A purchasing association of towns needs robotic lawn mowers for school grounds, cemeteries and flood banks, where hand mowing is costly and, on the banks, dangerous. Mowers with undriven front wheels slide on wet slopes there, so it asks for a battery-powered, all-wheel-drive mower that works unattended inside buried boundary wires. It will tender for 3,000 a year over four years. Caretakers carry the mowers between sites and hose them down. Children and dogs come near.

The towns' docks stay. Each charges at 29.4 V and 8 A through two strips, 52 mm apart, on top of a tongue 75 mm wide and 5 mm thick, with a notch 20 mm wide and 15 mm deep in the middle of its front edge. The tongue's top is 192 mm above the ground.

The maker moulds plastic garden machinery. Its largest press takes a moulding of 520 × 400 mm, and it has no plastics-welding equipment.

| Need | Target or limit |
|---|---|
| Gross mowing rate | at least 400 m²/h |
| Run on a charge | 3.75 h at 69 W mean, 25.9 V pack |
| Banks | climb, hold and mow at 50% |
| Uneven ground | all wheels drive with one 60 mm above the rest |
| Turning | about-turn in a 1.1 m passage, without tearing turf |
| Cut height | at least 35 to 65 mm, set without tools |
| Size, for the carrying lockers | 700 × 520 × 360 mm at most |
| Mass | 18 kg at most |
| Forces survived | 310 N up where it is carried; 200 N down on top; 300 N on the nose; 100 N on the side; 140 N on the cutter's guard |
| Water and dirt | IP45 |
| Safety | EN 50636-2-107; blade still within 2 s of a stop |
| Factory cost | €900 |

## Design

**What the bank and the passage ask**

I size the drives for the 18 kg limit. On a 50% slope the weight pulls back with 18 × 9.81 × 0.447 = 79 N. I allow 16 N more for grass, so the wheels must push 95 N.

The mowing rate needs width times speed. A 250 mm cut at 0.5 m/s gives 0.25 × 0.5 × 3,600 = 450 m²/h.

**Keeping four wheels down**

| Layout | Result at the brief's limits |
|---|---|
| One rigid body | A 60 mm mound lifts a wheel, and its drive is lost |
| One body, rocking front axle | Wheels stay down, but a shell over 600 mm long exceeds the 520 mm press |
| Two bodies on a lengthwise roll joint | Wheels stay down, each moulding fits, and the cutter follows the front wheels |

I take the third. A front wheel 60 mm up on a 330 mm track needs asin(60/330) = 10.5° of roll, and rubber buffers stop the joint at 12°. Gravity does the work, so the joint needs no motor. That serves the cost aim.

**Turning without tearing turf**

Castors cannot easily be driven. Fixed front wheels would be dragged sideways in a turn on the spot. So both front wheels are driven and steered. To turn about the middle of the rear axle they stand at atan(332/165) = 64°; they can reach 90°. The bumper's corner then sweeps a circle of about 0.95 m.

This also sets the wheel sizes. Each kingpin is 202 mm from the blade's axis and the blade's guard takes 135 mm of that. A 108 mm front tyre sweeps 57 mm, which leaves 10 mm. The rear wheels do not steer, so they can be 290 mm across and still pass under the height limit.

**Drives against loads**

| Axis | Needed | Available |
|---|---|---|
| Rear wheels | 95 N in all | 2 × 7 Nm / 0.145 m = 97 N |
| Front wheels | a share of that | 2 × 1.2 Nm / 0.054 m = 44 N more |
| Rear brakes | 79 N | 0.1 Nm × 150 = 15 Nm a wheel, 207 N in all |
| Steering | nose down on a bank, about 40 N × 0.8 × 15 mm = 0.5 Nm | 1.8 Nm |
| Blade | below 69 W / 314 rad/s = 0.22 Nm on average | 0.35 Nm, 0.55 peak |
| Cut height | under 2 kg, so 20 N plus friction | 100 N |

Spring-applied brakes sit on the rear motors, so a flat battery cannot release the mower nose up on a bank. Nose down, 15.8 × 9.81 × 0.894 − 2 × 40 = 59 N rests on the rear tyres, too little to hold 69 N. The rear gearbox's nose reaches 24 mm out from its flange and leaves the wheel's centre plane only 21 mm beyond it. The gearbox's own bearings can therefore carry the wheel.

**The roll joint**

A hollow stainless pivot, 31.9 mm across, turns in two acetal bushes, 54.5 mm between centres. The worst case is a jerk at the handle with twice the weight. The front unit, about 6.5 kg, then hangs 0.2 m ahead of the front bush: 6.5 × 9.81 × 2 × 0.2 = 26 Nm. The pivot's section modulus is 2,466 mm³, so it sees 11 MPa. The 22 mm bore carries the harness, and no cable shows outside.

**Raising the cutter, not the mower**

Changing the chassis height would move the charging contacts off the dock's tongue. Instead the blade motor stands in an aluminium cup that slides on two 8 mm rods, from 30 to 75 mm of cut. An M8 × 1.25 screw moves it. Its lead angle is about 3° against a friction angle near 8°, so it locks itself.

The blade's shield and toothed comb ride with the cup and keep their overlap at every height. Heat goes from the motor's face through the cup into the shield, which the blade's air cools. A bellows closes the gap to the housing.

**Touch, lift and stop**

The bumper has 22 mm of stroke. Stopping from 0.5 m/s within it takes 0.5² / (2 × 0.022) = 5.7 m/s². Magnets on the bumper tell Hall sensors of a touch.

Each front wheel drops 5 mm when it leaves the ground, and a Hall switch then stops the blade. A hand sensor under the handle does the same. The red button drops the relay that feeds the motors.

**Materials and processes**

The contract covers 12,000 mowers. An assumed €30,000 mould adds €2.50 to each, so moulded housings beat cast or fabricated ones. Without plastics welding, the housings close with screws on foam gaskets, which also lets them be opened. One centre-cap mould serves all four wheels.

| Pieces | Material | Process and what it asks |
|---|---|---|
| Hood, tubs, lid, rear cover, tail cover, stop button | ASA | injection moulding; mostly 2.8 mm walls and 1° draft, slides for side features |
| Bumper, side and rear guards, mudguards, caps | PP | injection moulding |
| Cross member, steering links | PBT-GF30 | injection moulding; bearing seats milled |
| Pivot housing, lift base and tower, wheel carriers, front hubs, handle, display bezel | PA6-GF30 | injection moulding |
| Rear discs and rims, comb | PP-GF30 | injection moulding |
| Display flap; zigzag springs | PA6; TPU | injection moulding |
| Steering gears; bushes | acetal | injection moulding; gear hubs turned |
| Tyres; bellows | NR; EPDM | pressed in moulds |
| Roll buffers | EPDM | sawn from tube |
| Motor cup | aluminium A380 | die casting; sleeves reamed |
| Blade | stainless 420 | laser-cut, hardened, ground |
| Blade shield; battery strap | aluminium 5052; stainless 304 | laser-cut; strap bent |
| Pivot, kingpins, lead screw | stainless 303 | turned |
| Blade boss; pinions, lift nut | aluminium 6061; brass | turned; boss broached, pinions hobbed |
| Cable guards; charging contacts | stainless 304; phosphor bronze | stamped |
| Bumper springs | stainless 304 | coiled |
| Gaskets, battery pad; window | foam; PC | die cut |
| Circuit boards | FR4 | populated boards |

**Bought parts and wiring**

Motors, battery, display, radio, pickup coils, switches, bearings, seals and fasteners are bought. The pack holds 25.9 × 10.35 = 268 Wh.

An 8 mm power cable and a 5 mm data cable pass through the pivot. The front unit's motors draw 12.1 A at peak. Each front wheel's cable runs up its hollow kingpin, and slack loops follow the lift and the steering.

**Assembly and service**

1. Fit the pivot housing, key switch and boards to the rear tub.
2. Build the front unit: pivot, cross member, steering, wheels, lift, bumper and lid.
3. Slide the pivot into its housing and fit its locknut.
4. Screw in the rear drives from outside, strap in the battery and close the cover.
5. Add handle, guard, hood, mudguards and rear wheels, and the blade last.

A blade change takes four screws from below. The battery lies under the rear cover, which has ten screws.

**Check against the brief**

| Target | Verdict |
|---|---|
| Mowing rate | met: 450 m²/h |
| Run | by calculation 268 / 69 = 3.9 h on a new pack, only 4% in hand; an aged pack will fall short, so before release the pack needs a fourth parallel row of cells and a larger bay. On the pack as drawn, front brakes and ballast together may add 268 / 3.75 − 69 = 2.5 W at most, so these brakes must stay open on less than the rear ones' 3 W each; mean draw to be measured |
| Climb and hold 50% | climb met for torque, even with the front wheels light: the rear motors' 15 Nm peak gives 2 × 15 / 0.145 = 207 N; hold missed nose down without power; grip on wet turf to be tested |
| Mow at 50% | missed in heavy grass; no margin in short grass |
| 60 mm unevenness | met: 330 × sin 12° = 69 mm at the front, more at the rear |
| Turning | met: 0.95 m; turf wear to be tested |
| Cut height | met: 30 to 75 mm |
| Size | met: 631 × 464 × 318 mm |
| Mass | 15.8 kg as drawn; front brakes, ballast and the larger pack may add 2.2 kg at most, to be weighed after the trial on the bank |
| The five forces | to be tested |
| IP45 | to be tested |
| EN 50636-2-107 | to be tested |
| Blade stop | to be tested; 0.0013 kg m² × 314 / 0.55 Nm = 0.7 s |
| Dock | fits, and lifts each contact by about 4 mm, with about 2 mm over the bumper and 3 mm under the hood; to be tested on worn tyres |
| Boundary wire | two coils low in the nose; to be tested |
| Press and joining limits | met: the largest moulding, the hood, is about 464 × 333 mm against 520 × 400 mm; nothing is welded, though the bumper's magnets are heat-staked, which takes a hot punch |
| €900 | not costed; prices for moulds and bought parts are still to be gathered; the motorless joint, moulded housings and shared cap serve it |

The missed mowing target comes from the lift sensing. Straight up a steep bank the front axle unloads until its wheels drop, and the blade stops while the mower climbs on. I estimate this from about 42% in heavy grass and 50% otherwise. The switches stay, because they protect a child who lifts the nose. Before release the nose needs ballast instead, as much as a trial in heavy grass on a 50% bank shows. The roll joint then carries more, so the 310 N lift is to be tested with the ballast in place.

Some clearances are tight. At full roll the hood passes the rear tyres' lugs by an estimated 3 mm, to be measured on the first moulded parts. At the lowest cut the comb runs 24 mm above the ground, so rough lawns need a higher setting.

To the buyer: the model that follows needs brakes on its front wheels too before release, because without them a mower standing nose down on a bank with its power off could slide down onto someone. A brake of 0.05 Nm on each front motor is enough: 2 × 0.05 × 40 / 0.054 = 74 N, more than the front wheels' share of the 79 N. Its place and wiring have still to be worked out, since each front gearmotor ends 3 mm short of the boss in its hub, and the motor and its Hall sensors fill all eight contacts of the plug. The model does not yet have these brakes, the nose ballast or the larger pack.

design.py (build123d, millimetres) builds the pieces and their assembly, and ends with product, the parts list, where each made piece names the folder of its shop programs. Its other words: bodies: what moves as one, the first standing still; joins: how the copies of a body hold; joints: a tree, each at 0 in the pose drawn; stops: copies that meet at the end of a range; couples: gears, screws, belts and cables; rolls: how it runs on the floor; springs: their two ends; cables: drawn only; order: each copy with the way it comes from, and how far; show: about six seconds of the product at work; along: threaded on before the wire is fixed; yearly: how many are made in a year; spec: the ratings, loads, sizes and flows of such a product; drives: what moves each axis. Part 1 of 4:

FILE: design.py
"""All-wheel-drive robotic lawn mower: a rear power unit and a front cutting unit on a roll joint.

x points to the tail, the rear axle is at x = 0, and the left side is -y.
"""
import functools
import math

from build123d import *


SIDES = (-1, 1)  # left, right
CUT, KEEP = Mode.SUBTRACT, Mode.INTERSECT
ORIGIN = (0, 0)
WALL, RIB_T = 2.8, 2
DRAFT, PIN_DRAFT = 1, 0.55
PILOT, CLEAR, BOSS = 3.5, 4.6, 8.6  # for 4.2 mm thread-forming screws
SMALL_PILOT, SMALL_CLEAR, SMALL_BOSS = 2.4, 3.2, 6  # for 2.9 mm ones
INSERT_M4, INSERT_M5, INSERT_PROUD = (5, 8), (6, 10), 0.2  # heat-set brass inserts: diameter and length, without the knurl that melts into the wall

# Axes
REAR_R, REAR_TRACK = 145, 196  # tyre radius, half track
FRONT_R, FRONT_TRACK, FRONT_X = 54, 165, -332
BLADE_X, BLADE_Z, BLADE_R = -215, 75, 125
CUT_LOW, CUT_HIGH = 30, 75
PIVOT_Z, ROLL = 156, 12
STEER, STEER_STOP, DROP = 90, 95, 5  # a front wheel that leaves the ground drops
BUMP, STOP_TRAVEL, KEY_TURN = 22, 3, 90  # the mower stops from 0.5 m/s within the bumper's stroke


def mirrored(half):
    """A whole plan from its half at +y, which runs from front to rear."""
    return [(p[0], -p[1], *p[2:]) for p in half] + list(half[::-1])


def paired(points):
    return [(x, side * y) for x, y in points for side in SIDES]


def polar(radius, count, start=0, centre=(0, 0)):
    turns = [math.radians(start + 360 * k / count) for k in range(count)]
    return [(centre[0] + radius * math.cos(t), centre[1] + radius * math.sin(t)) for t in turns]


# Hood. Each row is a section from the spine out to the rim, through these creases:
# spine, dome edge, dome foot, panel edge, panel foot, shoulder, vent top, vent foot, sill root, wing edge, rim.
# The rear corners of the side panels clear the tyres' lugs at full roll
HOOD_BASE, HOOD_RIM = 110, 140
HOOD_ROWS = [
    [(-418, 0, 110), (-417, 45, 110), (-414, 78, 110), (-412, 96, 110), (-409, 105, 110), (-404, 140, 110), (-401, 155, 110), (-396, 178, 110), (-391, 196, 110), (-384, 217, 110), (-376, 217.5, 110)],
    [(-415, 0, 213), (-414, 45, 213), (-411, 78, 213), (-409, 96, 213), (-406, 105, 207), (-401, 140, 207), (-398, 155, 207), (-393, 178, 207), (-388, 196, 207), (-381, 214, 206), (-368, 218, 110)],
    [(-401, 0, 228), (-400, 45, 228), (-396, 78, 229), (-393, 97, 230), (-390, 106, 224), (-383, 141, 225), (-380, 156, 225), (-374, 177, 225), (-369, 196, 225), (-362, 214.5, 224), (-360, 218.5, 110)],
    [(-383, 0, 235), (-379, 44, 235), (-362, 81, 239), (-360, 101, 239), (-358, 110, 233), (-355, 144, 232), (-353, 158, 232), (-351, 178, 231), (-348, 197, 231), (-345, 215.5, 230), (-345, 219.5, 110)],
    [(-325, 0, 270), (-322, 52, 267), (-318, 93, 247), (-318, 109, 247), (-318, 118, 241), (-318, 147, 240), (-320, 160, 239), (-322, 180, 237), (-324, 199, 235), (-326, 217, 233), (-326, 220.5, 110)],
    [(-272, 0, 300), (-270, 58, 297), (-277, 102, 255), (-279, 116, 255), (-280, 125, 248), (-281, 149, 247), (-286, 162, 244), (-294, 182, 238), (-301, 201, 233), (-309, 218, 227), (-305, 222, 110)],
    [(-234, 0, 313), (-234, 62, 309), (-248, 108, 261), (-256, 120, 259), (-263, 128, 251), (-272, 150, 249), (-272, 157, 240), (-249, 184, 176), (-246, 192, 161), (-266, 223, 154), (-266, 224.5, 110)],
    [(-196, 0, 318), (-196, 65, 314), (-216, 113, 267), (-230, 124, 263), (-242, 132, 255), (-256, 152, 252), (-258, 153, 244), (-230, 176, 175), (-232, 190, 161), (-238, 225, 155), (-238, 226.5, 110)],
    [(-152, 0, 318), (-153, 66, 314), (-155, 122, 278), (-151, 135, 277), (-153, 144, 270), (-153, 154, 269), (-154, 155, 261), (-167, 181, 175), (-166, 194, 161), (-172, 230, 155), (-172, 231.5, 110)],
    [(-122, 0, 317), (-124, 63, 313), (-131, 123, 282), (-133, 136, 280), (-140, 145, 273), (-144, 157, 270), (-146, 160.5, 261), (-160, 189, 175), (-159, 197, 161), (-160, 231, 155), (-160, 232.5, 110)],
    [(-97, 0, 316), (-101, 56, 311), (-111, 122, 285), (-118, 136, 283), (-128, 145, 275), (-138, 156, 271), (-141, 160, 261), (-154, 189, 175), (-152.5, 197, 161), (-147.5, 231.5, 155), (-146, 233, 110)],
    [(-85, 0, 296), (-88, 56, 292), (-100, 121, 270), (-111, 134, 266), (-124, 144, 260), (-135, 154, 250), (-140, 161, 232), (-151, 187, 145), (-151.5, 197, 138), (-147, 220, 134), (-146, 226, 110)],
    [(-79, 0, 110), (-82, 56, 110), (-93, 124, 110), (-103, 137, 110), (-116, 146, 110), (-127, 156, 110), (-136, 165, 110), (-148, 186, 110), (-150, 197, 110), (-146, 212, 110), (-146, 220, 110)],
]
HOOD_CREASE_BLENDS = [30, 34, 5, 3, 3, 4, 2, 3, 6, 5, 0]
HOOD_ROW_BLENDS = [0, 6, 7, 8, 18, 7, 5, 3, 3, 3, 5, 7, 0]
DOME_ROWS, DOME_BLEND = range(4, 10), 30
HOOD_NOSE_CUT = [(-460, 100), (-460, 195), (-405, 195, 20), (-387, 200, 20), (-362, 200, 8), (-346, 140, 10), (-320, 140), (-320, 100)]
HOOD_TAIL_CUT = mirrored([(100, 192), (165, 186, 20), (212, 170, 40), (246, 150, 4), (208, 134, 12)])  # height, half width
SLOTS, SLOT_WIDTH, SLOT_PITCH = 6, 2.6, 8.8
SLOT_FOOT, SLOT_LEAN, SLOT_HEIGHT, SLOT_RISE = (-224, 183), 22, 54, 1.4
HOOD_SCREWS = [(-147, 0, 306), (-329, -172, 225), (-329, 172, 225)]  # the floors of their wells
HOOD_WELL = 12

# Front tub and lid
FRONT_RIM, FRONT_FLOOR, SUMP_FLOOR = 190, 140, 125
FRONT_NOSE, FRONT_BACK = -378, -108
FRONT_PLAN = mirrored([(FRONT_NOSE, 132, 9), (-364, 146, 9), (-364, 196, 28), (-300, 196, 28), (-300, 140, 12), (-152, 134, 20), (FRONT_BACK, 82, 15)])
SUMP_PLAN = mirrored([(-298, 52, 12), (-255, 82, 12), (-150, 82, 12), (FRONT_BACK, 56, 12)])
FRONT_EARS = paired([(FRONT_NOSE - 8.5, 104), (-362, 194), (-291.5, 164), (-225, 145.5), (-160, 143), (FRONT_BACK + 8.5, 72)]) + [(FRONT_NOSE - 8.5, 0)]
FLANGE, GASKET_GAP, EAR_SEAT = 4, 1.2, 1
GASKET, GASKET_IN, GASKET_OUT, GASKET_GROOVE = 3, -1.3, 2.7, 0.8  # its edges are offset from the tub's outside
LID_Z, LID_TOP = FRONT_RIM + GASKET_GAP, 205
LID_HUMP, LID_TURRET = 240, 288
SEAL, SEAL_DEPTH, SEAL_ROOM = 2, 1.6, 5.4  # O-rings: cord, depth of a seat, and its diameter over the ring's bore
TOWER_SEAL, DRIVE_SEAL, HOUSING_SEAL, SPIGOT_SEAL, MOTOR_SEAL = 38, 41, 42, 28, 49
TOWER_CORD, TOWER_GLAND, TOWER_GLAND_DEPTH, TOWER_COLLAR = 3, 43.1, 4, 3.4  # the O-ring of a kingpin tower seals on its side
WASHER_T = 1.5
PAD = 0.4  # flat seats stand this far out of a drafted wall
PIVOT_X = FRONT_BACK + PAD
FRONT_BOARD, FRONT_BOARD_Z = (-372, -280, 96), 170  # front edge, rear edge, half width
FRONT_BOARD_SCREWS = paired([(-364, 88), (-298, 88), (-330, 22)])
FRONT_SOCKETS = {"power": (-280, -76), "blade": (-280, -30), "blade sensors": (-280, 30), "lift": (-280, 56), "data": (-280, 76), "charge": (-318, -60),
                 "left wheel": (-344, -96), "right wheel": (-344, 96), "left steering": (-320, -96),
                 "right steering": (-320, 96), "left coil": (-348, -70), "right coil": (-348, 70), "left drop": (-333, -77), "right drop": (-333, 77)}
CONTACT_X, CONTACT_Y, CONTACT_WIDTH, CONTACT_T = -362, 26, 18, 0.46
CONTACT_NOSE, CONTACT_TAIL, CONTACT_BEND, CONTACT_HOLE = -405, 8, 2.5, 4.5  # the nose is the centre of the bend
CONTACT_RAMP, CONTACT_SLOPE, CONTACT_PRELOAD = 22, 33, 0.2
PORT_X, PORT_Y, PORT_FOOT, PORT_TOP = -396, 39.5, 152, 201  # the cheeks that guide the dock's tongue

# Cross member and steering
BEAM_R, BEAM_FOOT = 31.5, 127.5
APRON, APRON_FOOT, APRON_RIBS = (-381, -357, 108), 66, (-375, -369, -363)
BEAM_SCREWS = paired([(-355, 139), (-309, 139), (-310, 45), (-348, 45)])
TOWER_D, LOWER_BEARING, UPPER_BEARING = 38.4, 134, 156
BEARING_BORE, BEARING_D, BEARING_W, BEARING_SEAT = 20, 32, 7, 31.92  # 6804 bearings, pressed into plastic
TOWER_TOP, TOWER_PILOT, TOWER_STEP = UPPER_BEARING + BEARING_W, 37.4, 3
MODULE, GEAR_TEETH, PINION_TEETH, GEAR_WIDTH, BACKLASH = 1.25, 36, 24, 8, 0.25  # full lock is 135 degrees at the motor's angle sensor
GEAR_Z, CENTRES = TOWER_TOP + 1, MODULE * (GEAR_TEETH + PINION_TEETH) / 2
GEAR_TOP, PINION_Y = GEAR_Z + GEAR_WIDTH, FRONT_TRACK - CENTRES
QUILL_FOOT, QUILL_BORE, QUILL_D, QUILL_SHOULDER, GEAR_FLATS = 131, 15, 20.02, 23.4, 12.2  # the gear's long hub
CLIP_Z, CLIP_GROOVE, CLIP_WIDTH = 132.6, 19, 1.3  # DIN 471 for a 20 mm shaft
PINION_BORE, PINION_HUB, PINION_LENGTH, PINION_SET = 6, 14, 16, 12
STEER_EARS, STEER_EAR_Z = [(-21, 6), (21, 6), (-21, 26), (21, 26)], 152  # inboard from the pinion
LINK_Z, LINK_T, LINK_PILOT, LINK_SCREWS = 160.4, 3, 12, [(-5.5, 22), (5.5, 22)]  # on the steering motor's face
SENSOR_TURN, SENSOR_POST, SENSOR_SPAN, SENSOR_WIDTH, SENSOR_T = 46, 29, (12, 33), 9, 3  # about the kingpin
RING_FOOT, RING_TOP, RING_DECK, RING_NOTCHES = 116.5, 126.5, 3, 12
KINGPIN_D, KINGPIN_FLANGE, KINGPIN_BORE, KINGPIN_TOP, KINGPIN_SCREWS = 14.86, 33, 7, 187, polar(12.3, 4, 45)
DROP_MAGNET, LUG_T, LUG_SPAN, LUG_TOP = GEAR_TOP + DROP, 4, (20.5, 27), 135.5
SHEATH_WIDTH, SHEATH_T, SHEATH_BEND, SHEATH_FOOT, SHEATH_END, SHEATH_SCREW = 20, 0.61, 3, 72, -22, (0, -16)  # the cable guard
LEG_Y, LEG_R, LEG_DEPTH, LEG_WEB = 28, 24.5, 10, 3.5
LEG_SCREWS = polar(17, 4, 45, (0, FRONT_R))
COIL_X, COIL_Y = -368, 70

# Bumper
BUMPER_X, BUMPER_BOW, BUMPER_DEPTH, BUMPER_HALF, BUMPER_FOOT, BUMPER_TOP = -458, 780, 26, 206, 138, 185
BUMPER_EDGE, CHIN_BACK, CHIN_FOOT, CHIN_HALF, CHIN_ROOT = 9, 16, 96, 96, 146
CHIN_RIBS = (110, 124)
ARM_Y, ARM_IN, ARM_Z, ARM_TOP, ARM_END, ARM_TAIL, ARM_T, ARM_DRAFT = 200.6, 173, 153.3, 175, -386.5, -332, 3.4, 0.55
GUIDE_X, GUIDE_Y, GUIDE_D, GUIDE_FLANGE, SHELF_FRONT = -396, 185, 8.6, 3, -404
GUIDE_SLOTS = {-1: 9, 1: 12}  # the left slot locates the bumper, and the right one lets it grow
RAIL, CHEEK_Y = (-346, -318, 197.4, 201), (203, 206, 208.6)  # an arm's tail runs between a rail and a pad
SPRING_Y, SPRING_Z, SPRING_SEAT, SPRING_LENGTH = 120, 163, FRONT_NOSE - PAD, 55
SPRING_D, SPRING_WIRE, SPRING_STUD = 14, 1.4, 10
ZIGZAG_Y, ZIGZAG_FRONT, ZIGZAG_FOOT, ZIGZAG_HEIGHT, ZIGZAG_WIDTH, ZIGZAG_FOLDS = 72, -440, 152, 28, 52, 5
ZIGZAG_PRELOAD = 0.3  # at each end
ZIGZAG_LENGTH = SPRING_SEAT - ZIGZAG_FRONT + 2 * ZIGZAG_PRELOAD
MAGNET_Y, MAGNET_Z, MAGNET_D, MAGNET_T, MAGNET_LIP = 22, 170, 15, 8, 0.8
MAGNET_X = SPRING_SEAT - BUMP - MAGNET_LIP

# Side guards
GUARD_Y, GUARD_FRONT, GUARD_REAR, GUARD_FOOT, GUARD_TOE = 188, -271.5, -146, 65, 3.5
GUARD_PLAN = [(GUARD_FRONT, 3 - GUARD_Y, 14), (GUARD_REAR, -2 - GUARD_Y, 9), (GUARD_REAR, -90), (GUARD_FRONT + 4, -90)]
ARCHES, ARCH_X, ARCH_PITCH, ARCH_WIDTH, ARCH_TOP = 3, -242, 31.5, 26, 95
GUARD_SCREWS, GUARD_FLANGE = [(-255, 124), (-158, 123)], 100  # a screw beside each end wall, and the flange's inner edge

# Cutting unit, about the blade axis
BLADE_T, BLADE_TIP, BLADE_ROOT, BLADE_BEVEL, BLADE_EDGE = 1.9, 22, 56, 25, 62
BLADE_PILOT, BLADE_BORE, BLADE_HOLE, BLADE_SCREWS = 18, 18.3, 5.5, polar(16, 4)
BOSS_D, BOSS_FLANGE, BOSS_HUB, BOSS_LENGTH, BOSS_SPIGOT, BOSS_BORE, KEY = 44, 8, 22, 21, 1.5, 10, 3
SHAFT_THREAD, SHAFT_PITCH, SHAFT_HOLE = 4, 0.7, 14  # a DIN 332 centre hole in the motor's keyed shaft
COMB_R, COMB_BORE, COMB_TEETH, COMB_SHOULDER = 135, 98, 90, 90
COMB_ROOT, COMB_FOOT, COMB_TAIL = 82, 69, 71.5  # the teeth reach 3.5 or more under the blade
CUP_Z, CUP_R, CUP_WALL, CUP_DECK, CUP_DRAFT, CUP_PILOT, CUP_PAD = 102, 33.5, 2.5, 188, 1.1, 28.6, 55
CUP_FOOT, SPINDLE_FACE, SPINDLE_PILOT = CUP_Z - 1.6, CUP_Z + 5, 24
SHIELD_D, SHIELD_T, SHIELD_SCREWS, COMB_SCREWS = 224, 2.28, polar(19, 4), polar(105, 8, 22.5)
SHIELD_Z, SHIELD_BORE, COMB_CLEAR = CUP_FOOT - SHIELD_T, CUP_PILOT + 0.3, 5.4
MOTOR_SCREWS, MOTOR_SCREW_SEAT = polar(19, 4, 45), CUP_FOOT + 3
RODS, ROD_D, ROD_LENGTH, SLEEVE, SLEEVE_BORE, SLEEVE_RIBS, ROD_BUSH = [(25, -42), (25, 42)], 8, 95, 30, 10, 16, 10
LEAD_X, LEAD_D, LEAD_PITCH = 48, 8, 1.25
LEAD_FOOT, LEAD_THREAD, LEAD_COLLAR, LEAD_TOP, LEAD_SET = 132, 141, 212, 226.5, 222  # its foot stands in the base, its collar 0.5 under the roof
NUT_FLANGE, NUT_BODY, NUT_SCREW = 25, 12, 9.5
BELLOWS_IN, BELLOWS_OUT, BELLOWS_FOLDS, BELLOWS_FLANGE, BELLOWS_BEAD = 36.5, 46.5, 4, 56, 1.6
BASE_Z = SUMP_FLOOR + WALL + 1.2
BASE_TOP = BASE_Z + 3
ROOF = BASE_TOP + ROD_LENGTH
BASE_SCREWS, TOWER_SCREWS = polar(BELLOWS_FLANGE + 5, 6, 30), paired([(22, 66), (74, 26)])
BASE_RIB_D, BASE_RIB_HEIGHT, SUMP_RIB_D, SUMP_RIB_HEIGHT = 104, 6, 120, 8  # ring ribs over and under the bellows' bead
TOWER_PLAN = mirrored([(-10, 58), (44, 58, 12), (67, 24, 12)])
LIFT_MOTOR_SCREWS = [(LEAD_X, -8.5), (LEAD_X, 8.5)]

# Body joint
PIVOT_FLANGE, PIVOT_PLATE, PIVOT_D, PIVOT_BORE, PIVOT_SPIGOT, PIVOT_JOURNAL, PIVOT_END = 56, 8, 31.9, 22, 28, 72, 82
PIVOT_SCREWS = polar(22, 4, 45)
BUSH_D, BUSH_LENGTH, BUSH_FLANGE = 36, 7, 2
JOURNAL_SEAL, JOURNAL_CORD, GLAND = 31.5, 2.5, 3.4  # an O-ring behind the front bush
HOUSING_D, HOUSING_PLATE, HOUSING_BOSS = 43, 4, 14
HOUSING_FRONT, HOUSING_BACK = PIVOT_X + PIVOT_PLATE + BUSH_FLANGE + 0.1, PIVOT_X + PIVOT_JOURNAL - BUSH_FLANGE - 0.4
HOUSING_SCREWS = [(y, PIVOT_Z + z) for y in (-32, 32) for z in (-16, 16)]
BUFFER_Y, BUFFER_D, BUFFER_BORE, BUFFER_X, BUFFER_LENGTH, BUFFER_PAD = 50, 20, 14, -105, 13, 5.5
BUFFER_Z = PIVOT_Z + (FRONT_RIM - BUFFER_PAD - PIVOT_Z - BUFFER_D / 2 - BUFFER_Y * math.sin(math.radians(ROLL))) / math.cos(math.radians(ROLL))

REAR_RIM, REAR_FLOOR, REAR_FRONT, REAR_HALF, REAR_BACK, REAR_TAIL = 186, 95, -66, 143, 131, 154
REAR_PLAN = mirrored([(REAR_FRONT, REAR_HALF, 12), (REAR_BACK, REAR_HALF, 12), (REAR_BACK, 86, 7), (REAR_TAIL, 79, 10)])
REAR_EARS = paired([(REAR_FRONT - 8.5, 88), (-48, REAR_HALF + 8.5), (52, REAR_HALF + 8.5), (139.5, 126), (141, 92)])
COVER_Z, COVER_R, COVER_SIDE_R, COVER_EDGE, STRIP_Y = REAR_RIM + GASKET_GAP, 136, 133, 11, 72
DECK = COVER_Z + WALL
LIP_DEPTH, LIP_GAP, LIP_HALF = 16, 0.8, 110  # under the cover's tail
LIP_X = REAR_TAIL - WALL - LIP_GAP - RIB_T / 2
DRIVE_Y, DRIVE_D, DRIVE_SCREWS = REAR_HALF + 8.4, 42, polar(28, 4, 45)
BATTERY_X, BATTERY, BATTERY_Z = 117, (60, 140, 72), REAR_FLOOR + WALL
STRAP_X, STRAP_WIDTH, STRAP_T, STRAP_Z, STRAP_SCREW, STRAP_LEG = 108, 22, 1.21, 134, 86, 74
MAIN_BOARD, MAIN_BOARD_Z = (6, 82, 105), 106
MAIN_BOARD_SCREWS = paired([(28, 100), (77, 100)]) + [(50, 0)]
MAIN_SOCKETS = {"battery": (66, -84), "power": (40, -13), "data": (38, 13), "left wheel": (42, -36), "right wheel": (42, 36),
                "display": (60, 96), "stop": (42, 96), "rain": (76, 86), "grip": (68, 86), "radio": (6, 90)}
RADIO, RADIO_SCREWS = (-42, 90), [(-42, 54), (-42, 126)]
STOP_X, STOP_D, STOP_FLOOR, STOP_TOP = -22, 36, 268, 287
WELL, WELL_FLOOR = (19, 115, 62), 236
SCREEN_X, WINDOW_T = 60, 1.5
SCREEN_SCREWS, BEZEL_SCREWS = paired([(38, 46), (82, 46)]), paired([(29, 55), (79, 55)])
HINGE_X, HINGE_Z, HINGE_Y, FLAP_T, FLAP_OPEN = 25, 274.5, 53, 2.4, 127
PROBES = paired([(-45.5, 10)])  # beside the stop button
HANDLE_PLAN, HANDLE_END, HANDLE_TOP, HANDLE_SLOPE = mirrored([(100, 69), (161, 69, 18)]), 161, 216, 21
HANDLE_SCREWS, HANDLE_SEAT = paired([(140, 57.6)]), 205
GRIP, GRIP_HALF, FINGERS, SCOOP_X = (125, 143), 47, 25.5, 103  # a gloved hand closes round the grip
GRIP_SENSOR = (112, 146, -20, 20)
KEY_SPOT, KEY_D, KEY_FLATS = (-112, 150), 22, 20.4
RAKE_X, RAKE_HALF, RAKE_FOOT, RAKE_ROOT, RAKE_GAP, RAKE_PITCH = -27, 156, 40, 66, 6, 14  # the rear guard
RAKE_FLANGE, RAKE_SCREWS = 20, paired([(-16, 40), (-16, 118)])
TAIL_END, TAIL_HALF, TAIL_FOOT, TAIL_TOP, TAIL_SEAT = 173, 48, 120, 170, 167
TAIL_SKIRT = (40, 102, 159)  # half width, foot, end
TAIL_SCREWS, VENT, VENT_D = [(y, 143) for y in (-32, 32)], (12, 143), 6

# Wheels, about their axles with +z outboard
DISC_R, DISC_FACE, DRUM_R, RIM_SPLIT = 123, 32, 121, 13
MARKS = polar(112, 8, 1)
REAR_SEAT, REAR_HEX, FRONT_SEAT, FRONT_HEX = 9, 14, 26, 10
SEAT_FLOOR, HEX_LENGTH = 3, 13
CAP_R, CAP_LEDGE, CAP_LEG = 20.5, 7, 17
REAR_BLOCKS, FRONT_BLOCKS = 36, 16
HUB_R, HUB_KEYS = 39.5, 8

# Mudguards, about the rear axle with +z through the middle of their arc
MUDGUARD_R, MUDGUARD_CROWN, MUDGUARD_HALF, MUDGUARD_T = 156, 5, 28, 2.4
MUDGUARD_TILT, MUDGUARD_ARC = 32, 63
MUDGUARD_STRAPS, MUDGUARD_SCREW_R, MUDGUARD_Y, STRAP_FOOT = (-34, 31), 118, 152, 3.4


def rect(u0, u1, v0, v1, r=0):
    return [(u0, v0, r), (u1, v0, r), (u1, v1, r), (u0, v1, r)]


def grown(points, grow):
    """Corners (u, v) or (u, v, radius), offset outward."""
    spots = [Vector(*p[:2]) for p in points]
    turn = math.copysign(1, sum(a.cross(b).Z for a, b in zip(spots, spots[1:] + spots[:1])))
    corners = []
    for k, (_, _, *radius) in enumerate(points):
        a, b = (spots[k] - spots[k - 1]).normalized(), (spots[(k + 1) % len(spots)] - spots[k]).normalized()
        tip = spots[k] + (a + b).cross(Vector(0, 0, turn)) * (grow / (1 + a.dot(b)))
        corners.append((tip.X, tip.Y, max(radius[0] + grow * math.copysign(1, turn * a.cross(b).Z), 0.3) if any(radius) else 0))
    return corners


def rounded(corners, at=0):
    """Each corner as one point, or as the start, middle and end of its arc."""
    spots = [Vector(u, v, at) for u, v, _ in corners]
    for k, (tip, (_, _, radius)) in enumerate(zip(spots, corners)):
        a, b = (tip - spots[k - 1]).normalized(), (spots[(k + 1) % len(spots)] - tip).normalized()
        half = math.acos(max(-1, min(a.dot(b), 1))) / 2
        reach = radius * math.tan(half)
        yield [tip - a * reach, tip + (b - a).normalized() * (radius / math.cos(half) - radius), tip + b * reach] if radius else [tip]


def outline(points, at=0, grow=0, plane=Plane.XY):
    """A sketch through corners, at a height over the plane and offset outward by grow."""
    corners, edges = list(rounded(grown(points, grow), at)), []
    for corner, following in zip(corners, corners[1:] + corners[:1]):
        if len(corner) == 3:
            edges.append(Edge.make_three_point_arc(*corner))
        edges.append(Edge.make_line(corner[-1], following[0]))
    return plane * Face(Wire(edges))


def section(points):
    """The sketch of a round piece: corners (radius, z), to revolve about z."""
    return outline(points, plane=Plane.XZ)


def drafted(points, start, end, draft=DRAFT, grow=0, plane=Plane.XY, edge=0):
    """A sketch drawn from one height to another, narrowing on the way; edge rounds its far rim."""
    way = Axis(plane.from_local_coords((0, 0, start)), plane.z_dir * (end - start))
    solid = Solid.extrude(outline(points, start, grow, plane), plane.z_dir * (end - start))
    if draft:
        solid = solid.draft(solid.faces().sort_by(way)[1:-1], Plane(way.position, z_dir=way.direction), draft)
    return solid.fillet(edge, solid.faces().sort_by(way)[-1].edges()) if edge else solid


def peg(spot, d, start, end, draft=0, plane=Plane.XY):
    """A round boss or core pin that is d across at start, and narrows toward end."""
    length = abs(end - start)
    foot = Plane(plane.from_local_coords((*spot[:2], start)), plane.x_dir, plane.z_dir * (end - start))
    return Solid.make_cone(d / 2, d / 2 - length * math.tan(math.radians(draft)), length, foot) if draft else Solid.make_cylinder(d / 2, length, foot)


def pegs(spots, *sizes, **more):
    return [peg(spot, *sizes, **more) for spot in spots]


def cored(spots, d, mouth, floor, plane=Plane.XY):
    """Moulded holes that are d across at their mouths."""
    return pegs(spots, d, mouth, floor, PIN_DRAFT, plane)


def lead_ins(spots, d, mouth, floor, size=0.6, plane=Plane.XY):
    """The chamfers at the mouths of holes."""
    return pegs(spots, d + 2 * size, mouth, mouth + math.copysign(size + 0.2, floor - mouth), 45, plane)


def slab(u0, u1, v0, v1, start, end, plane=Plane.XY):
    return drafted(rect(u0, u1, v0, v1), start, end, 0, plane=plane)


def hexagon(flats):
    return polar(flats / math.sqrt(3), 6)


def slot(a, b, width):
    """The corners of a round-ended slot between two centres."""
    along = (Vector(*b) - Vector(*a)).normalized() * (width / 2)
    across = Vector(-along.Y, along.X)
    corners = (Vector(*a) - along - across, Vector(*b) + along - across, Vector(*b) + along + across, Vector(*a) - along + across)
    return [(c.X, c.Y, 0.49 * width) for c in corners]


def around(shape, count, start=0):
    return [shape.rotate(Axis.Z, start + 360 * k / count) for k in range(count)]


def wall_at(face, rim, z):
    """Where the inside of a tub's wall lies at height z, from its outside at the rim."""
    return face - math.copysign(WALL + (rim - z) * math.tan(math.radians(DRAFT)), face)


# Hood

def hood_net():
    """The hood's control points: each crease of the rows is opened into a blend."""
    cage = [[Vector(x, -y, z) for x, y, z in row[:0:-1]] + [Vector(p) for p in row] for row in HOOD_ROWS]
    middle = len(HOOD_ROWS[0]) - 1

    def point(i, di, j, dj):
        here, ahead, beside = cage[i][j], cage[i + di][j], cage[i][j + dj]
        along = DOME_BLEND if i in DOME_ROWS and abs(j - middle) < 2 else HOOD_ROW_BLENDS[i]
        s = di and min(along / (ahead - here).length, 0.45)
        t = dj and min(HOOD_CREASE_BLENDS[abs(j - middle)] / (beside - here).length, 0.45)
        return (here * (1 - t) + beside * t) * (1 - s) + (ahead * (1 - t) + cage[i + di][j + dj] * t) * s

    def stations(count):
        return [(0, 0), *((k, way) for k in range(1, count - 1) for way in (-1, 0, 1)), (count - 1, 0)]

    return [[point(*row, *crease) for crease in stations(len(cage[0]))] for row in stations(len(cage))]


def inset(net, wall):
    """The same net one wall further in, with its rim still in one plane."""
    def moved(i, j):
        here, normals = net[i][j], []
        for di in SIDES:
            for dj in SIDES:
                if 0 <= i + di < len(net) and 0 <= j + dj < len(net[0]):
                    normal = (net[i + di][j] - here).cross(net[i][j + dj] - here) * (di * dj)
                    if abs(normal.Z) < 0.999 * normal.length or here.Z > HOOD_BASE + 1:
                        normals.append(normal.normalized())
        if len(normals) == 0 or normals[0].length < 0.5:
            return here - Vector(0, math.copysign(wall, here.Y), 0)
        mean = sum(normals, Vector()).normalized()
        there = here - mean * (wall * len(normals) / sum(mean.dot(n) for n in normals))
        return there if here.Z > HOOD_BASE + 0.01 else Vector(there.X, there.Y, HOOD_BASE)

    return [[moved(i, j) for j in range(len(net[0]))] for i in range(len(net))]


@functools.cache
def hood_body(wall=0):
    """The solid under the hood's outer surface or, with a wall, under its inner one."""
    net = inset(hood_net(), wall) if wall else hood_net()

    def spans(count):
        return [span for k in range(0, count - 1, 3) for span in (slice(k, k + 2), slice(k + 1, k + 4))][:-1]

    faces = [Face.make_bezier_surface([row[across] for row in net[along]]) for along in spans(len(net)) for across in spans(len(net[0]))]
    rims = (net[0], net[-1], [row[0] for row in net], [row[-1] for row in net])
    floor = Face(Wire([Edge.make_bezier(*rim[span]) for rim in rims for span in spans(len(rim))]))
    return Solid(Shell([*faces, floor]))


def hood_trim():
    """All that lies under the hood's rim: the nose clears the bumper, the tail the joint and the tyres."""
    nose = drafted(HOOD_NOSE_CUT, -300, 300, 0, plane=Plane.XZ)
    tail = drafted([(y, z, *r) for z, y, *r in HOOD_TAIL_CUT], -156, 0, 0, plane=Plane.YZ)
    return slab(-460, 0, -300, 300, 60, HOOD_RIM).fuse(nose, tail).clean()


def hood_slots(side):
    """Six slanted slots, whose tops climb with the shoulder."""
    slots = []
    for k in range(SLOTS):
        x, height = SLOT_FOOT[0] + k * SLOT_PITCH, SLOT_HEIGHT + k * SLOT_RISE
        top = (x - height * math.tan(math.radians(SLOT_LEAN)), SLOT_FOOT[1] + height)
        slots.append(drafted(slot((x, SLOT_FOOT[1]), top, SLOT_WIDTH), -side * 148, -side * 192, -0.5, -0.2, Plane.XZ))
    return slots


def hood_wells():
    return [peg(s, HOOD_WELL, s[2], s[2] + 20, -2).fuse(peg(s, CLEAR, s[2] - WALL, s[2])) for s in HOOD_SCREWS]


def hood_bosses():
    return [peg(s, HOOD_WELL + 4.4, s[2] - WALL, s[2] + 20, -2) for s in HOOD_SCREWS]


def make_hood():
    with BuildPart() as hood:
        add(hood_body())
        add(hood_trim(), mode=CUT)
        add(hood_body(WALL).cut(*hood_bosses()), mode=CUT)
        add(hood_wells() + hood_slots(-1) + hood_slots(1), mode=CUT)
    return hood.part


# Front unit

def rim_flange(plan, ears, start, end):
    """The flange of a tub or lid, with an ear at each screw."""
    return drafted(plan, start, end, 2, FLANGE).fuse(*pegs(ears, 14, start, end, 2))


def rim_bosses(ears, rim):
    """Screw bosses that hang under a tub's ears, and stand up to locate the lid and limit the gasket's squeeze."""
    return pegs(ears, BOSS, rim, rim - 13, 1) + pegs(ears, BOSS, rim, rim + GASKET_GAP + EAR_SEAT, 1)


def ear_holes(ears, under):
    return pegs(ears, BOSS + 0.4, under, under + EAR_SEAT) + pegs(ears, CLEAR, under, under + WALL)


def gasket_groove(plan, rim):
    floor = rim - GASKET_GROOVE
    return drafted(plan, floor, rim, 0, GASKET_OUT + 0.2).cut(drafted(plan, floor, rim, 0, GASKET_IN - 0.2))


def port_cheeks(start, end):
    return [drafted(rect(PORT_X, FRONT_NOSE + 2, *sorted((side * PORT_Y, side * (PORT_Y + WALL))), 1), start, end) for side in SIDES]


def wall_seat(u, z, width, rim, start, end, plane):
    """A flat seat on a drafted wall: round below, and carried up to the rim so that the mould can leave."""
    r = width / 2
    return drafted([(u - r, z - r, r - 0.5), (u + r, z - r, r - 0.5), (u + r, rim - 1), (u - r, rim - 1)], start, end, 0, plane=plane)


def on_blade_axis(spots):
    return [(BLADE_X + x, y) for x, y in spots]


def ring_rib(spot, d, start, end):
    """It keeps a seat of the bellows' bead flat from screw to screw."""
    return peg(spot, d, start, end, DRAFT).cut(peg(spot, d - 2 * RIB_T, start, end, -DRAFT))


def make_front_tub():
    inner, floor = -WALL, FRONT_FLOOR + WALL
    kingpins = paired([(FRONT_X, FRONT_TRACK)])
    steer = [(FRONT_X + x, side * (PINION_Y - y)) for x, y in STEER_EARS for side in SIDES]
    lift = on_blade_axis(BASE_SCREWS + TOWER_SCREWS)
    blind = BEAM_SCREWS + paired(GUARD_SCREWS)
    with BuildPart() as tub:
        add(drafted(FRONT_PLAN, FRONT_RIM, FRONT_FLOOR))
        add(drafted(SUMP_PLAN, FRONT_RIM, SUMP_FLOOR))
        add(rim_flange(FRONT_PLAN, FRONT_EARS, FRONT_RIM, FRONT_RIM - WALL))
        add(drafted(rect(FRONT_BACK - 1, BUFFER_X + BUFFER_LENGTH, -63, 63, 5), FRONT_RIM, FRONT_RIM - WALL, 2))
        for side in SIDES:  # pads that meet the roll buffers
            add(drafted(rect(FRONT_BACK - 1.5, BUFFER_X + BUFFER_LENGTH - 1, *sorted((side * 34, side * 62)), 4), FRONT_RIM - 1, FRONT_RIM - BUFFER_PAD, 2))
            # and a pad over the tail of each bumper arm
            add(drafted(rect(*RAIL[:2], *sorted((side * 188, side * (RAIL[3] + 1))), 2), FRONT_RIM, FRONT_RIM - WALL, 2))
            add(drafted(rect(*RAIL[:2], *sorted((side * RAIL[2], side * RAIL[3])), 1.5), FRONT_RIM - WALL, ARM_TOP - 0.1, PIN_DRAFT))
        add(rim_bosses(FRONT_EARS, FRONT_RIM) + port_cheeks(FRONT_RIM, PORT_FOOT))
        add(wall_seat(0, PIVOT_Z, PIVOT_FLANGE + 1, FRONT_RIM, FRONT_BACK - 2, PIVOT_X, Plane.YZ))
        add(drafted(FRONT_PLAN, FRONT_RIM, floor, grow=inner), mode=CUT)
        add(drafted(SUMP_PLAN, FRONT_RIM, SUMP_FLOOR + WALL, grow=inner), mode=CUT)
        add([drafted(rect(FRONT_BACK - 13, FRONT_BACK - 1.5, y - 1.4, y + 1.4), SUMP_FLOOR + WALL,
                     FRONT_RIM - 1, PIN_DRAFT) for y in (-44, -26, 26, 44)])  # ribs behind the pivot
        # ribs behind the nose carry a hard knock from the bumper's tubes into the floor
        for y in (side * MAGNET_Y + edge * MAGNET_D / 2 for side in SIDES for edge in SIDES):
            add(drafted(rect(FRONT_NOSE + 2, APRON[1], y - 1.2, y + 1.2), floor, FRONT_BOARD_Z - 2.5, PIN_DRAFT))
        # seats for those tubes, and seats and studs for the bumper's springs
        tubes = [(side * MAGNET_Y, MAGNET_Z) for side in SIDES]
        springs = [(side * SPRING_Y, SPRING_Z) for side in SIDES]
        zigzags = [(side * ZIGZAG_Y, ZIGZAG_FOOT + ZIGZAG_HEIGHT / 2) for side in SIDES]
        add([wall_seat(y, z, width, FRONT_RIM, FRONT_NOSE + 1.5, SPRING_SEAT, Plane.YZ)
             for seats, width in ((tubes, MAGNET_D + 5), (springs, SPRING_D + 1), (zigzags, 12)) for y, z in seats])
        add(pegs(springs, SPRING_D - 2 * SPRING_WIRE - 0.4, SPRING_SEAT, SPRING_SEAT - SPRING_STUD, 3, Plane.YZ))
        add(cored(springs, 6.4, SPRING_SEAT - SPRING_STUD, SPRING_SEAT, Plane.YZ), mode=CUT)
        add(pegs(zigzags, 4, SPRING_SEAT, SPRING_SEAT - 4, 0.6, Plane.YZ))
        # collars round the kingpin towers, each with a gland for its O-ring
        add(pegs(kingpins, TOWER_GLAND + 2 * WALL, floor, floor + TOWER_COLLAR, 3))
        add(pegs(kingpins, TOWER_D + 0.5, FRONT_FLOOR, floor + TOWER_COLLAR), mode=CUT)
        add(cored(kingpins, TOWER_GLAND, FRONT_FLOOR, FRONT_FLOOR + TOWER_GLAND_DEPTH) + lead_ins(kingpins, TOWER_GLAND, FRONT_FLOOR, floor, 0.7), mode=CUT)
        add(pegs(blind, BOSS, floor, floor + 12, 1))
        add(cored(blind, PILOT, FRONT_FLOOR, floor + 10), mode=CUT)
        add(pegs(steer, SMALL_BOSS + 0.3, floor, STEER_EAR_Z, 1) + pegs(FRONT_BOARD_SCREWS, SMALL_BOSS + 0.6, floor, FRONT_BOARD_Z, 0.7))
        add(cored(steer, SMALL_PILOT, STEER_EAR_Z, floor - 0.5) + cored(FRONT_BOARD_SCREWS, SMALL_PILOT, FRONT_BOARD_Z, FRONT_BOARD_Z - 9), mode=CUT)
        add(cored(FRONT_BOARD_SCREWS, 3.6, FRONT_FLOOR, FRONT_BOARD_Z - 12), mode=CUT)
        add(pegs(lift, BOSS, SUMP_FLOOR, SUMP_FLOOR - 11, 1) + pegs(lift, BOSS, SUMP_FLOOR + WALL, BASE_Z, 2))
        add(ring_rib((BLADE_X, 0), SUMP_RIB_D, SUMP_FLOOR, SUMP_FLOOR - SUMP_RIB_HEIGHT))
        add(cored(lift, PILOT, BASE_Z, SUMP_FLOOR - 9), mode=CUT)
        add(peg((BLADE_X, 0), 2 * BELLOWS_OUT + 3, SUMP_FLOOR, BASE_Z), mode=CUT)
        add(pegs(paired([(COIL_X, COIL_Y)]), KINGPIN_BORE, FRONT_FLOOR, floor), mode=CUT)
        add(peg((0, PIVOT_Z), PIVOT_SPIGOT + 0.3, FRONT_BACK - 6, PIVOT_X, plane=Plane.YZ), mode=CUT)
        add(peg((0, PIVOT_Z), SPIGOT_SEAL + SEAL_ROOM, PIVOT_X - SEAL_DEPTH, PIVOT_X, plane=Plane.YZ), mode=CUT)
        add(pegs([(y, PIVOT_Z + z) for y, z in PIVOT_SCREWS], 5.5, FRONT_BACK - 6, PIVOT_X, plane=Plane.YZ), mode=CUT)
        add([gasket_groove(FRONT_PLAN, FRONT_RIM), *cored(FRONT_EARS, PILOT, FRONT_RIM + 3, FRONT_RIM - 13)], mode=CUT)
    return tub.part


def terminal_bosses(spots, top):
    """Bosses under a wall. Their inserts stand out at both ends, so that a terminal's screw and nut clamp only metal."""
    return pegs(spots, 2 * INSERT_M4[0], top - WALL, top - INSERT_M4[1] + 2 * INSERT_PROUD, 1)


def make_front_lid():
    contacts = paired([(CONTACT_X, CONTACT_Y)])
    hump = rect(BLADE_X - 52, BLADE_X + 85, -74, 74, 22)
    turret = rect(BLADE_X + 27, BLADE_X + 77, -23, 23, 14)
    posts = [(HOOD_SCREWS[0], LID_TURRET), (HOOD_SCREWS[1], LID_TOP), (HOOD_SCREWS[2], LID_TOP)]
    with BuildPart() as lid:
        add(rim_flange(FRONT_PLAN, FRONT_EARS, LID_Z, LID_Z + WALL))
        add([drafted(FRONT_PLAN, LID_Z, LID_TOP, 3, edge=4), *port_cheeks(LID_Z, PORT_TOP)])
        add([drafted(hump, LID_TOP, LID_HUMP, 3, edge=5), drafted(turret, LID_HUMP, LID_TURRET, 1.5, edge=4)])
        add([peg(screw, BOSS + 0.6, foot, screw[2] - WALL, 1) for screw, foot in posts])
        add(drafted(FRONT_PLAN, LID_Z, LID_TOP - WALL, 3, -WALL, edge=1.5), mode=CUT)
        add(drafted(hump, LID_TOP - WALL, LID_HUMP - WALL, 3, -WALL, edge=2.5), mode=CUT)
        add(drafted(turret, LID_HUMP - WALL, LID_TURRET - WALL, 1.5, -WALL, edge=1.5), mode=CUT)
        add([peg(screw, PILOT, screw[2] - WALL, foot - 0.5, PIN_DRAFT) for screw, foot in posts], mode=CUT)
        add(ear_holes(FRONT_EARS, LID_Z), mode=CUT)
        add(terminal_bosses(contacts, LID_TOP))
        add(pegs(contacts, INSERT_M4[0], LID_TOP - INSERT_M4[1], LID_TOP), mode=CUT)
        # each charging contact is preloaded on a ridge, and a rib on each side keeps it straight
        add([drafted(rect(x - 11.5, x - 10, y - 8, y + 8), LID_TOP - 1, LID_TOP + INSERT_PROUD + CONTACT_PRELOAD, 3) for x, y in contacts])
        for y in (side * CONTACT_Y + edge * (CONTACT_WIDTH / 2 + 1.2) for side in SIDES for edge in SIDES):
            add(drafted(rect(CONTACT_X - 10, CONTACT_X + 8, y - 0.9, y + 0.9), LID_TOP, LID_TOP + 2, 3))
    return lid.part


def gasket(plan):
    """Self-adhesive, and laid into its groove off a liner. It is drawn uncompressed; the lid squeezes it by a third."""
    with BuildPart() as ring:
        extrude(outline(plan, grow=GASKET_OUT), GASKET, dir=(0, 0, 1))
        extrude(outline(plan, grow=GASKET_IN), GASKET, dir=(0, 0, 1), mode=CUT)
    return ring.part


def make_front_gasket():
    return gasket(FRONT_PLAN)


def make_charging_contact():
    """A leaf spring. The dock's tongue slides in over the bumper and wipes along its ramp, which gives 6 mm at 12 N."""
    slope = math.radians(CONTACT_SLOPE)
    faces = []
    for z in (0, CONTACT_T):
        radius = CONTACT_BEND + z
        reach = radius / math.tan(slope / 2)
        tip, ramp = CONTACT_NOSE - CONTACT_X - reach, reach + CONTACT_RAMP
        faces.append([(CONTACT_TAIL, z), (tip, z, radius), (tip + ramp * math.cos(slope), z - ramp * math.sin(slope))])
    with BuildPart() as contact:
        extrude(outline(faces[0] + faces[1][::-1], plane=Plane.XZ), CONTACT_WIDTH / 2, both=True)
        add(peg(ORIGIN, CONTACT_HOLE, 0, CONTACT_T), mode=CUT)
    return contact.part


def guide_hole(side):
    """Countersunk from below, so that nothing hangs under the shelf."""
    spot, under = (GUIDE_X, side * GUIDE_Y), ARM_Z - 3.3
    return peg(spot, 8.96, under, under + 2.3, 45).fuse(peg(spot, 4.4, under, under + 3))


def make_cross_member(stock=0):
    """stock: what the moulding has to spare on its bearing seats and pilots."""
    front, back, half = APRON
    kingpins = paired([(FRONT_X, FRONT_TRACK)])
    beam = rect(FRONT_X - BEAM_R, FRONT_X + BEAM_R, -FRONT_TRACK - BEAM_R, FRONT_TRACK + BEAM_R, BEAM_R - 0.5)
    apron = rect(front, back, -half, half, 9)
    under, shelf, step = FRONT_FLOOR - 3, ARM_Z - 0.3, TOWER_TOP - TOWER_STEP
    turn = math.radians(STEER_STOP - 90)
    lock = FRONT_TRACK - LUG_SPAN[1] * math.sin(turn) - LUG_T / 2 * math.cos(turn)
    cheek = bow_x(BUMPER_DEPTH, BUMPER_HALF) + BUMP

    def bracket(end):
        return [(-372, FRONT_FLOOR), (-367.5, FRONT_FLOOR), (-367.8, shelf), (end, shelf), (end - 0.1, shelf - 3), (-372.3, shelf - 3)]

    with BuildPart() as member:
        add(drafted(beam, FRONT_FLOOR, BEAM_FOOT))
        add(drafted(beam, FRONT_FLOOR, under, 2, 0.5))
        add([drafted(rect(-372, x, -y, y, 1), FRONT_FLOOR, under, 2) for x, y in ((-362, CHEEK_Y[2] + 0.1), (RAIL[1] + 0.5, RAIL[3] + 0.5))])
        add(drafted(beam, BEAM_FOOT, under, 1, -3), mode=CUT)
        add(drafted(apron, FRONT_FLOOR, APRON_FOOT, edge=4))
        add([drafted(rect(x - 1.7, x + 1.7, -half - 2, half + 2, 1.2), FRONT_FLOOR, APRON_FOOT + 10, 0.8) for x in APRON_RIBS])
        add([drafted(rect(FRONT_X - 29, FRONT_X + 29.5, y - 1.1, y + 1.1), under, BEAM_FOOT + 1) for y in (-114, -75, -25, 25, 75, 114)])
        add(drafted(apron, FRONT_FLOOR, APRON_FOOT + 3, grow=-WALL, edge=1.5), mode=CUT)
        add(peg((COIL_X, 0), 4, APRON_FOOT, APRON_FOOT + 3), mode=CUT)  # drain
        # kingpin towers, with a bearing seat at each end and a pilot for the steering link
        add(pegs(kingpins, TOWER_D, FRONT_FLOOR, TOWER_TOP if stock else step, 0.7) + pegs(kingpins, TOWER_D, FRONT_FLOOR, LOWER_BEARING, 1))
        add(pegs(kingpins, TOWER_PILOT, step, TOWER_TOP))
        # ribs beside each tower end the steering just past full lock
        add([drafted(rect(*sorted((FRONT_X + way * 18.2, FRONT_X + way * 29.5)), *sorted((side * lock, side * (lock - 2.6)))), under, BEAM_FOOT + 0.5, PIN_DRAFT)
             for way in SIDES for side in SIDES])
        add(pegs(kingpins, BEARING_D - 2.2, LOWER_BEARING, UPPER_BEARING, 0.7), mode=CUT)
        for z, mouth, way in ((LOWER_BEARING, LOWER_BEARING, 1), (UPPER_BEARING, TOWER_TOP, -1)):
            add(pegs(kingpins, BEARING_SEAT - 2 * stock, z, z + BEARING_W) + pegs(kingpins, BEARING_D + 0.8, mouth, mouth + way, 30), mode=CUT)
        # for each of the bumper's arms a shelf, a rail, and a cheek that takes a knock on the bumper's corner
        for side in SIDES:
            web = [(SHELF_FRONT + 1, shelf), (-368, shelf), (-368.3, shelf + 18), (-382, shelf + 18), (SHELF_FRONT + 1.2, shelf + 4)]
            add(drafted(web, -side * 150, -side * ARM_Y, 0, plane=Plane.XZ) & drafted(rect(-430, -360, *sorted((side * (ARM_IN - 5), side * (ARM_IN - 2.2)))), shelf, ARM_TOP))
            add(drafted(bracket(SHELF_FRONT), -side * (ARM_IN - 5.2), -side * (RAIL[2] - 1.4), 0, plane=Plane.XZ))
            add(drafted(bracket(cheek), -side * GUIDE_Y, -side * CHEEK_Y[2], 0, plane=Plane.XZ))
            add([drafted(rect(x, -367.8, *sorted((side * CHEEK_Y[0], side * y))), shelf, ARM_TOP, PIN_DRAFT) for x, y in ((cheek, CHEEK_Y[1]), (-371, CHEEK_Y[2]))])
            add(drafted(rect(-369, RAIL[1], *sorted((side * RAIL[2], side * RAIL[3]))), FRONT_FLOOR, shelf, PIN_DRAFT))
            add(guide_hole(side), mode=CUT)
        add(pegs(BEAM_SCREWS, CLEAR, under, FRONT_FLOOR), mode=CUT)
    return member.part


def bow(behind):
    """The upright cylinder of the bumper's bow, so far behind its face."""
    return peg((BUMPER_X + BUMPER_BOW, 0), 2 * (BUMPER_BOW - behind), 50, 250)


def bowed(face, behind, inset, edge):
    """A face drawn forward to the bow, with its front edge rounded."""
    solid = drafted(face, -395, -470, 1.5, -inset, Plane.YZ) & bow(behind + inset)
    return solid.solid().fillet(edge, solid.faces().sort_by(Axis.X)[0].edges())


def bow_x(behind, y):
    return BUMPER_X + BUMPER_BOW - math.sqrt((BUMPER_BOW - behind) ** 2 - y ** 2)


def arm_slot(side):
    """Its rear end keeps the bumper on; its front end stays clear of the bush in a knock."""
    width = GUIDE_SLOTS[side]
    return slot((GUIDE_X - BUMP - 1, side * GUIDE_Y), (GUIDE_X - (width - GUIDE_D) / 2, side * GUIDE_Y), width)


BUMPER_FACE = rect(-BUMPER_HALF, BUMPER_HALF, BUMPER_FOOT - 1, BUMPER_TOP + 1, 11.5)
CHIN_FACE = [(-CHIN_HALF, CHIN_FOOT - 1, 12), (CHIN_HALF, CHIN_FOOT - 1, 12), (CHIN_ROOT, BUMPER_FOOT + 16, 7), (-CHIN_ROOT, BUMPER_FOOT + 16, 7)]


def make_guide_bush():
    """z = 0 on the shelf; its flange keeps the bumper's arm down."""
    body, top = GUIDE_D / 2, ARM_T + 0.6
    with BuildPart() as bush:
        revolve(section([(2.3, 0), (body, 0), (body, top), (9, top), (8.9, top + GUIDE_FLANGE), (2.3, top + GUIDE_FLANGE)]), Axis.Z)
    return bush.part

def make_bumper(staked=True):
    """The rims of its tubes are heat-staked over the magnets; in a hard knock the tubes bear on the tub, and the ends on the cheeks."""
    springs = [(side * SPRING_Y, SPRING_Z) for side in SIDES]
    zigzags = [(side * ZIGZAG_Y, ZIGZAG_FOOT + ZIGZAG_HEIGHT / 2) for side in SIDES]
    magnets = [(side * MAGNET_Y, MAGNET_Z) for side in SIDES]
    seat = SPRING_SEAT - SPRING_LENGTH
    with BuildPart() as bumper:
        add([bowed(BUMPER_FACE, 0, 0, BUMPER_EDGE), bowed(CHIN_FACE, CHIN_BACK, 0, 4.5)])
        add(bowed(BUMPER_FACE, 0, WALL, BUMPER_EDGE - WALL), mode=CUT)
        ribs = [drafted(rect(-200, 200, z - 0.6, z + 0.6), -410, -470, -PIN_DRAFT, plane=Plane.YZ) for z in CHIN_RIBS]
        add((bowed(CHIN_FACE, CHIN_BACK, WALL, 1.7) & drafted(rect(-200, 200, 60, BUMPER_FOOT - 0.5), -390, -470, plane=Plane.YZ)).cut(*ribs), mode=CUT)
        add(bow(BUMPER_DEPTH), mode=CUT)
        with BuildPart(mode=Mode.PRIVATE) as behind:
            for side in SIDES:
                for y, top, end in ((ARM_IN, ARM_Z + ARM_T, ARM_END), (ARM_Y - 3, ARM_TOP, ARM_TAIL)):
                    add(drafted(rect(*sorted((side * y, side * ARM_Y)), ARM_Z, top), -465, end, ARM_DRAFT, 0.62, Plane.YZ))
            # cross-shaped posts carry the springs, and tubes the magnets
            for spots, end, arm in ((springs, seat, SPRING_D / 2 + 0.5), (zigzags, ZIGZAG_FRONT, 6)):
                add([drafted(rect(y - a, y + a, z - b, z + b), end, -465, -0.6, plane=Plane.YZ) for y, z in spots for a, b in ((arm, 0.9), (0.9, arm))])
            stud = SPRING_D / 2 - SPRING_WIRE - 0.3
            add([drafted(rect(y - a, y + a, z - b, z + b), seat, seat + SPRING_STUD, 1, plane=Plane.YZ) for y, z in springs for a, b in ((stud, 0.9), (0.9, stud))])
            add(pegs(zigzags, 3.9, ZIGZAG_FRONT + 4, -465, -0.6, Plane.YZ) + pegs(magnets, MAGNET_D + 3.4, MAGNET_X, -465, -0.6, Plane.YZ))
            add(pegs(magnets, MAGNET_D + 0.1, MAGNET_X, MAGNET_X - MAGNET_T, plane=Plane.YZ) + cored(magnets, MAGNET_D - 0.6, MAGNET_X, -465, Plane.YZ), mode=CUT)
            rim, mouth = (MAGNET_LIP, MAGNET_D - 1.6) if staked else (1.4 * MAGNET_LIP, MAGNET_D + 0.1)
            add([peg(spot, MAGNET_D + 3.4, MAGNET_X, MAGNET_X + rim,
                     plane=Plane.YZ).cut(peg(spot, mouth, MAGNET_X, MAGNET_X + rim, plane=Plane.YZ)) for spot in magnets])
            add(bowed(BUMPER_FACE, 0, WALL / 2, BUMPER_EDGE - WALL / 2).fuse(slab(-400, ARM_TAIL, -BUMPER_HALF, BUMPER_HALF, 140, 185)), mode=KEEP)
        add(behind.part)
        add([drafted(arm_slot(side), BUMPER_FOOT - 5, ARM_Z + 5, 0) for side in SIDES], mode=CUT)  # under the slots the channel drains
    return bumper.part


def make_bumper_spring():
    with BuildPart() as spring:
        revolve(section(rect(SPRING_D / 2 - SPRING_WIRE, SPRING_D / 2, 0, SPRING_LENGTH)), Axis.Z)
    return spring.part


def make_zigzag():
    """A folded leaf that centres the bumper and keeps grass out; it starts at x = 0 and runs back to the tub."""
    length, leaf, gap, half = ZIGZAG_LENGTH, 1.6, 0.8, ZIGZAG_WIDTH / 2
    step = (length - 8) / (2 * ZIGZAG_FOLDS - 1)
    faces = {1: [(0, -7)], -1: [(leaf, -7)]}
    for k in range(2 * ZIGZAG_FOLDS):
        x, side = 4 + k * step, (-1) ** k
        first, last = 0 if k == 0 else x - gap - leaf, length if k == 2 * ZIGZAG_FOLDS - 1 else x + gap + leaf
        faces[side] += [(first, side * half), (last, side * half)]
        faces[-side] += [(first + leaf, side * (half - leaf)), (last - leaf, side * (half - leaf))]
    with BuildPart() as zigzag:
        add(drafted(faces[1] + [(length - leaf, 7), (length, 7)] + faces[-1][::-1], 0, ZIGZAG_HEIGHT, 0.55))
        add([peg((0, ZIGZAG_HEIGHT / 2), 3.9, x, x + leaf, plane=Plane.YZ) for x in (0, length - leaf)], mode=CUT)
    return zigzag.part


def make_left_guard():
    plan, top = GUARD_PLAN, FRONT_FLOOR
    with BuildPart() as guard:
        add(drafted(plan, GUARD_FOOT, top, edge=3.5))
        add(drafted(rect(GUARD_REAR - 17, GUARD_REAR + 3.5, -GUARD_Y - 3.2, -GUARD_Y + 9, 6), GUARD_FOOT, GUARD_FOOT + 4, 2))
        add(drafted(plan, GUARD_FOOT, top - WALL, grow=-WALL, edge=1), mode=CUT)
        add(guard_trim(), mode=CUT)
        add(pegs([(x, -y) for x, y in GUARD_SCREWS], CLEAR, top - WALL, top), mode=CUT)
    return guard.part


def guard_trim():
    """Three arches in the face, its rising toe, and the slant on which the end walls climb to the flange."""
    slant = [(-GUARD_Y + 15, 60), (-GUARD_Y + 19, 112, 10), (-GUARD_FLANGE, FRONT_FLOOR - 8), (-GUARD_FLANGE, 150), (-80, 150), (-80, 60)]
    toe = [(GUARD_FRONT - 5, 60), (GUARD_FRONT - 5, GUARD_FOOT + GUARD_TOE), (ARCH_X + 2 * ARCH_PITCH, GUARD_FOOT), (ARCH_X + 2 * ARCH_PITCH, 60)]
    cuts = [drafted(slant, -300, -120, 0, plane=Plane.YZ), drafted(toe, 160, 200, 0, plane=Plane.XZ)]
    for x in (ARCH_X + k * ARCH_PITCH for k in range(ARCHES)):
        half = ARCH_WIDTH / 2
        cuts.append(drafted([(x - half - 0.7, 60), (x + half + 0.7, 60), (x + half, ARCH_TOP, half - 0.2), (x - half, ARCH_TOP, half - 0.2)],
                            GUARD_Y - 12, GUARD_Y + 12, 0, plane=Plane.XZ))
    return cuts


def make_right_guard():
    return mirror(make_left_guard(), Plane.XZ)


# Steering and front wheels

KINGPIN_SEAT, KINGPIN_SHOULDER, KINGPIN_LENGTH = (z - RING_TOP for z in (TOWER_TOP - 0.7, DROP_MAGNET, KINGPIN_TOP))
KINGPIN_R, KINGPIN_COLLAR = KINGPIN_D / 2, QUILL_FOOT - RING_TOP
KINGPIN_OUTSIDE = [(5.3, KINGPIN_LENGTH), (6, KINGPIN_LENGTH - 0.7), (6, KINGPIN_SHOULDER), (KINGPIN_R - 0.5, KINGPIN_SHOULDER), (KINGPIN_R, KINGPIN_SHOULDER - 0.5),
                   (KINGPIN_R, KINGPIN_COLLAR), (KINGPIN_FLANGE / 2 - 0.4, KINGPIN_COLLAR), (KINGPIN_FLANGE / 2, KINGPIN_COLLAR - 0.4)]
KINGPIN_UNDERSIDE = [(KINGPIN_R - 0.4, -RING_DECK), (KINGPIN_R, 0.4 - RING_DECK), (KINGPIN_R, 0), (KINGPIN_FLANGE / 2 - 0.4, 0), (KINGPIN_FLANGE / 2, 0.4)]
KINGPIN_MOUTH = 2.7  # flared, so that the cable can turn


def make_kingpin():
    """z = 0 under its flange, which is screwed to the carrier. It slides, greased, in the gear's quill, and its flats take the gear's torque."""
    bore = KINGPIN_BORE / 2
    inside = [(bore + KINGPIN_MOUTH, -RING_DECK), (bore, KINGPIN_MOUTH - RING_DECK), (bore, KINGPIN_LENGTH - 0.5), (bore + 0.5, KINGPIN_LENGTH)]
    with BuildPart() as kingpin:
        revolve(section(KINGPIN_OUTSIDE + KINGPIN_UNDERSIDE[::-1] + inside), Axis.Z)
        add([slab(side * GEAR_FLATS / 2, side * 15, -15, 15, KINGPIN_SEAT, KINGPIN_LENGTH) for side in SIDES], mode=CUT)
        add(pegs(KINGPIN_SCREWS, 4, 0, KINGPIN_COLLAR), mode=CUT)
    return kingpin.part


def involute(teeth):
    """The outline of a 20 degree spur gear with a tooth on +x."""
    pitch = MODULE * teeth / 2
    base, root, tip = pitch * math.cos(math.radians(20)), pitch - 1.25 * MODULE, pitch + MODULE

    def half_angle(r):
        roll = math.acos(min(base / r, 1))
        return (math.pi * MODULE - BACKLASH) / (4 * pitch) + math.tan(math.radians(20)) - math.radians(20) - math.tan(roll) + roll

    radii = [root + (tip - root) * k / 4 for k in range(5)]
    flanks = [[Vector(r, 0).rotate(Axis.Z, 360 * k / teeth + way * math.degrees(half_angle(r))) for r in radii[::-way]] for k in range(teeth) for way in SIDES]
    edges = []
    for flank, following in zip(flanks, flanks[1:] + flanks[:1]):
        edges += [Edge.make_spline(flank), Edge.make_line(flank[-1], following[0])]
    return Face(Wire(edges))


QUILL_OUTSIDE = [(QUILL_D / 2 - 0.5, QUILL_FOOT), (QUILL_D / 2, QUILL_FOOT + 0.5), (QUILL_D / 2, TOWER_TOP), (QUILL_SHOULDER / 2, TOWER_TOP)]
QUILL_END, QUILL_STOCK = TOWER_TOP - 0.5, 0.3  # where its round bore meets the two flats; what the moulding has to spare


def quill_core():
    return peg(ORIGIN, QUILL_BORE - 2 * QUILL_STOCK, QUILL_FOOT, QUILL_END, PIN_DRAFT)
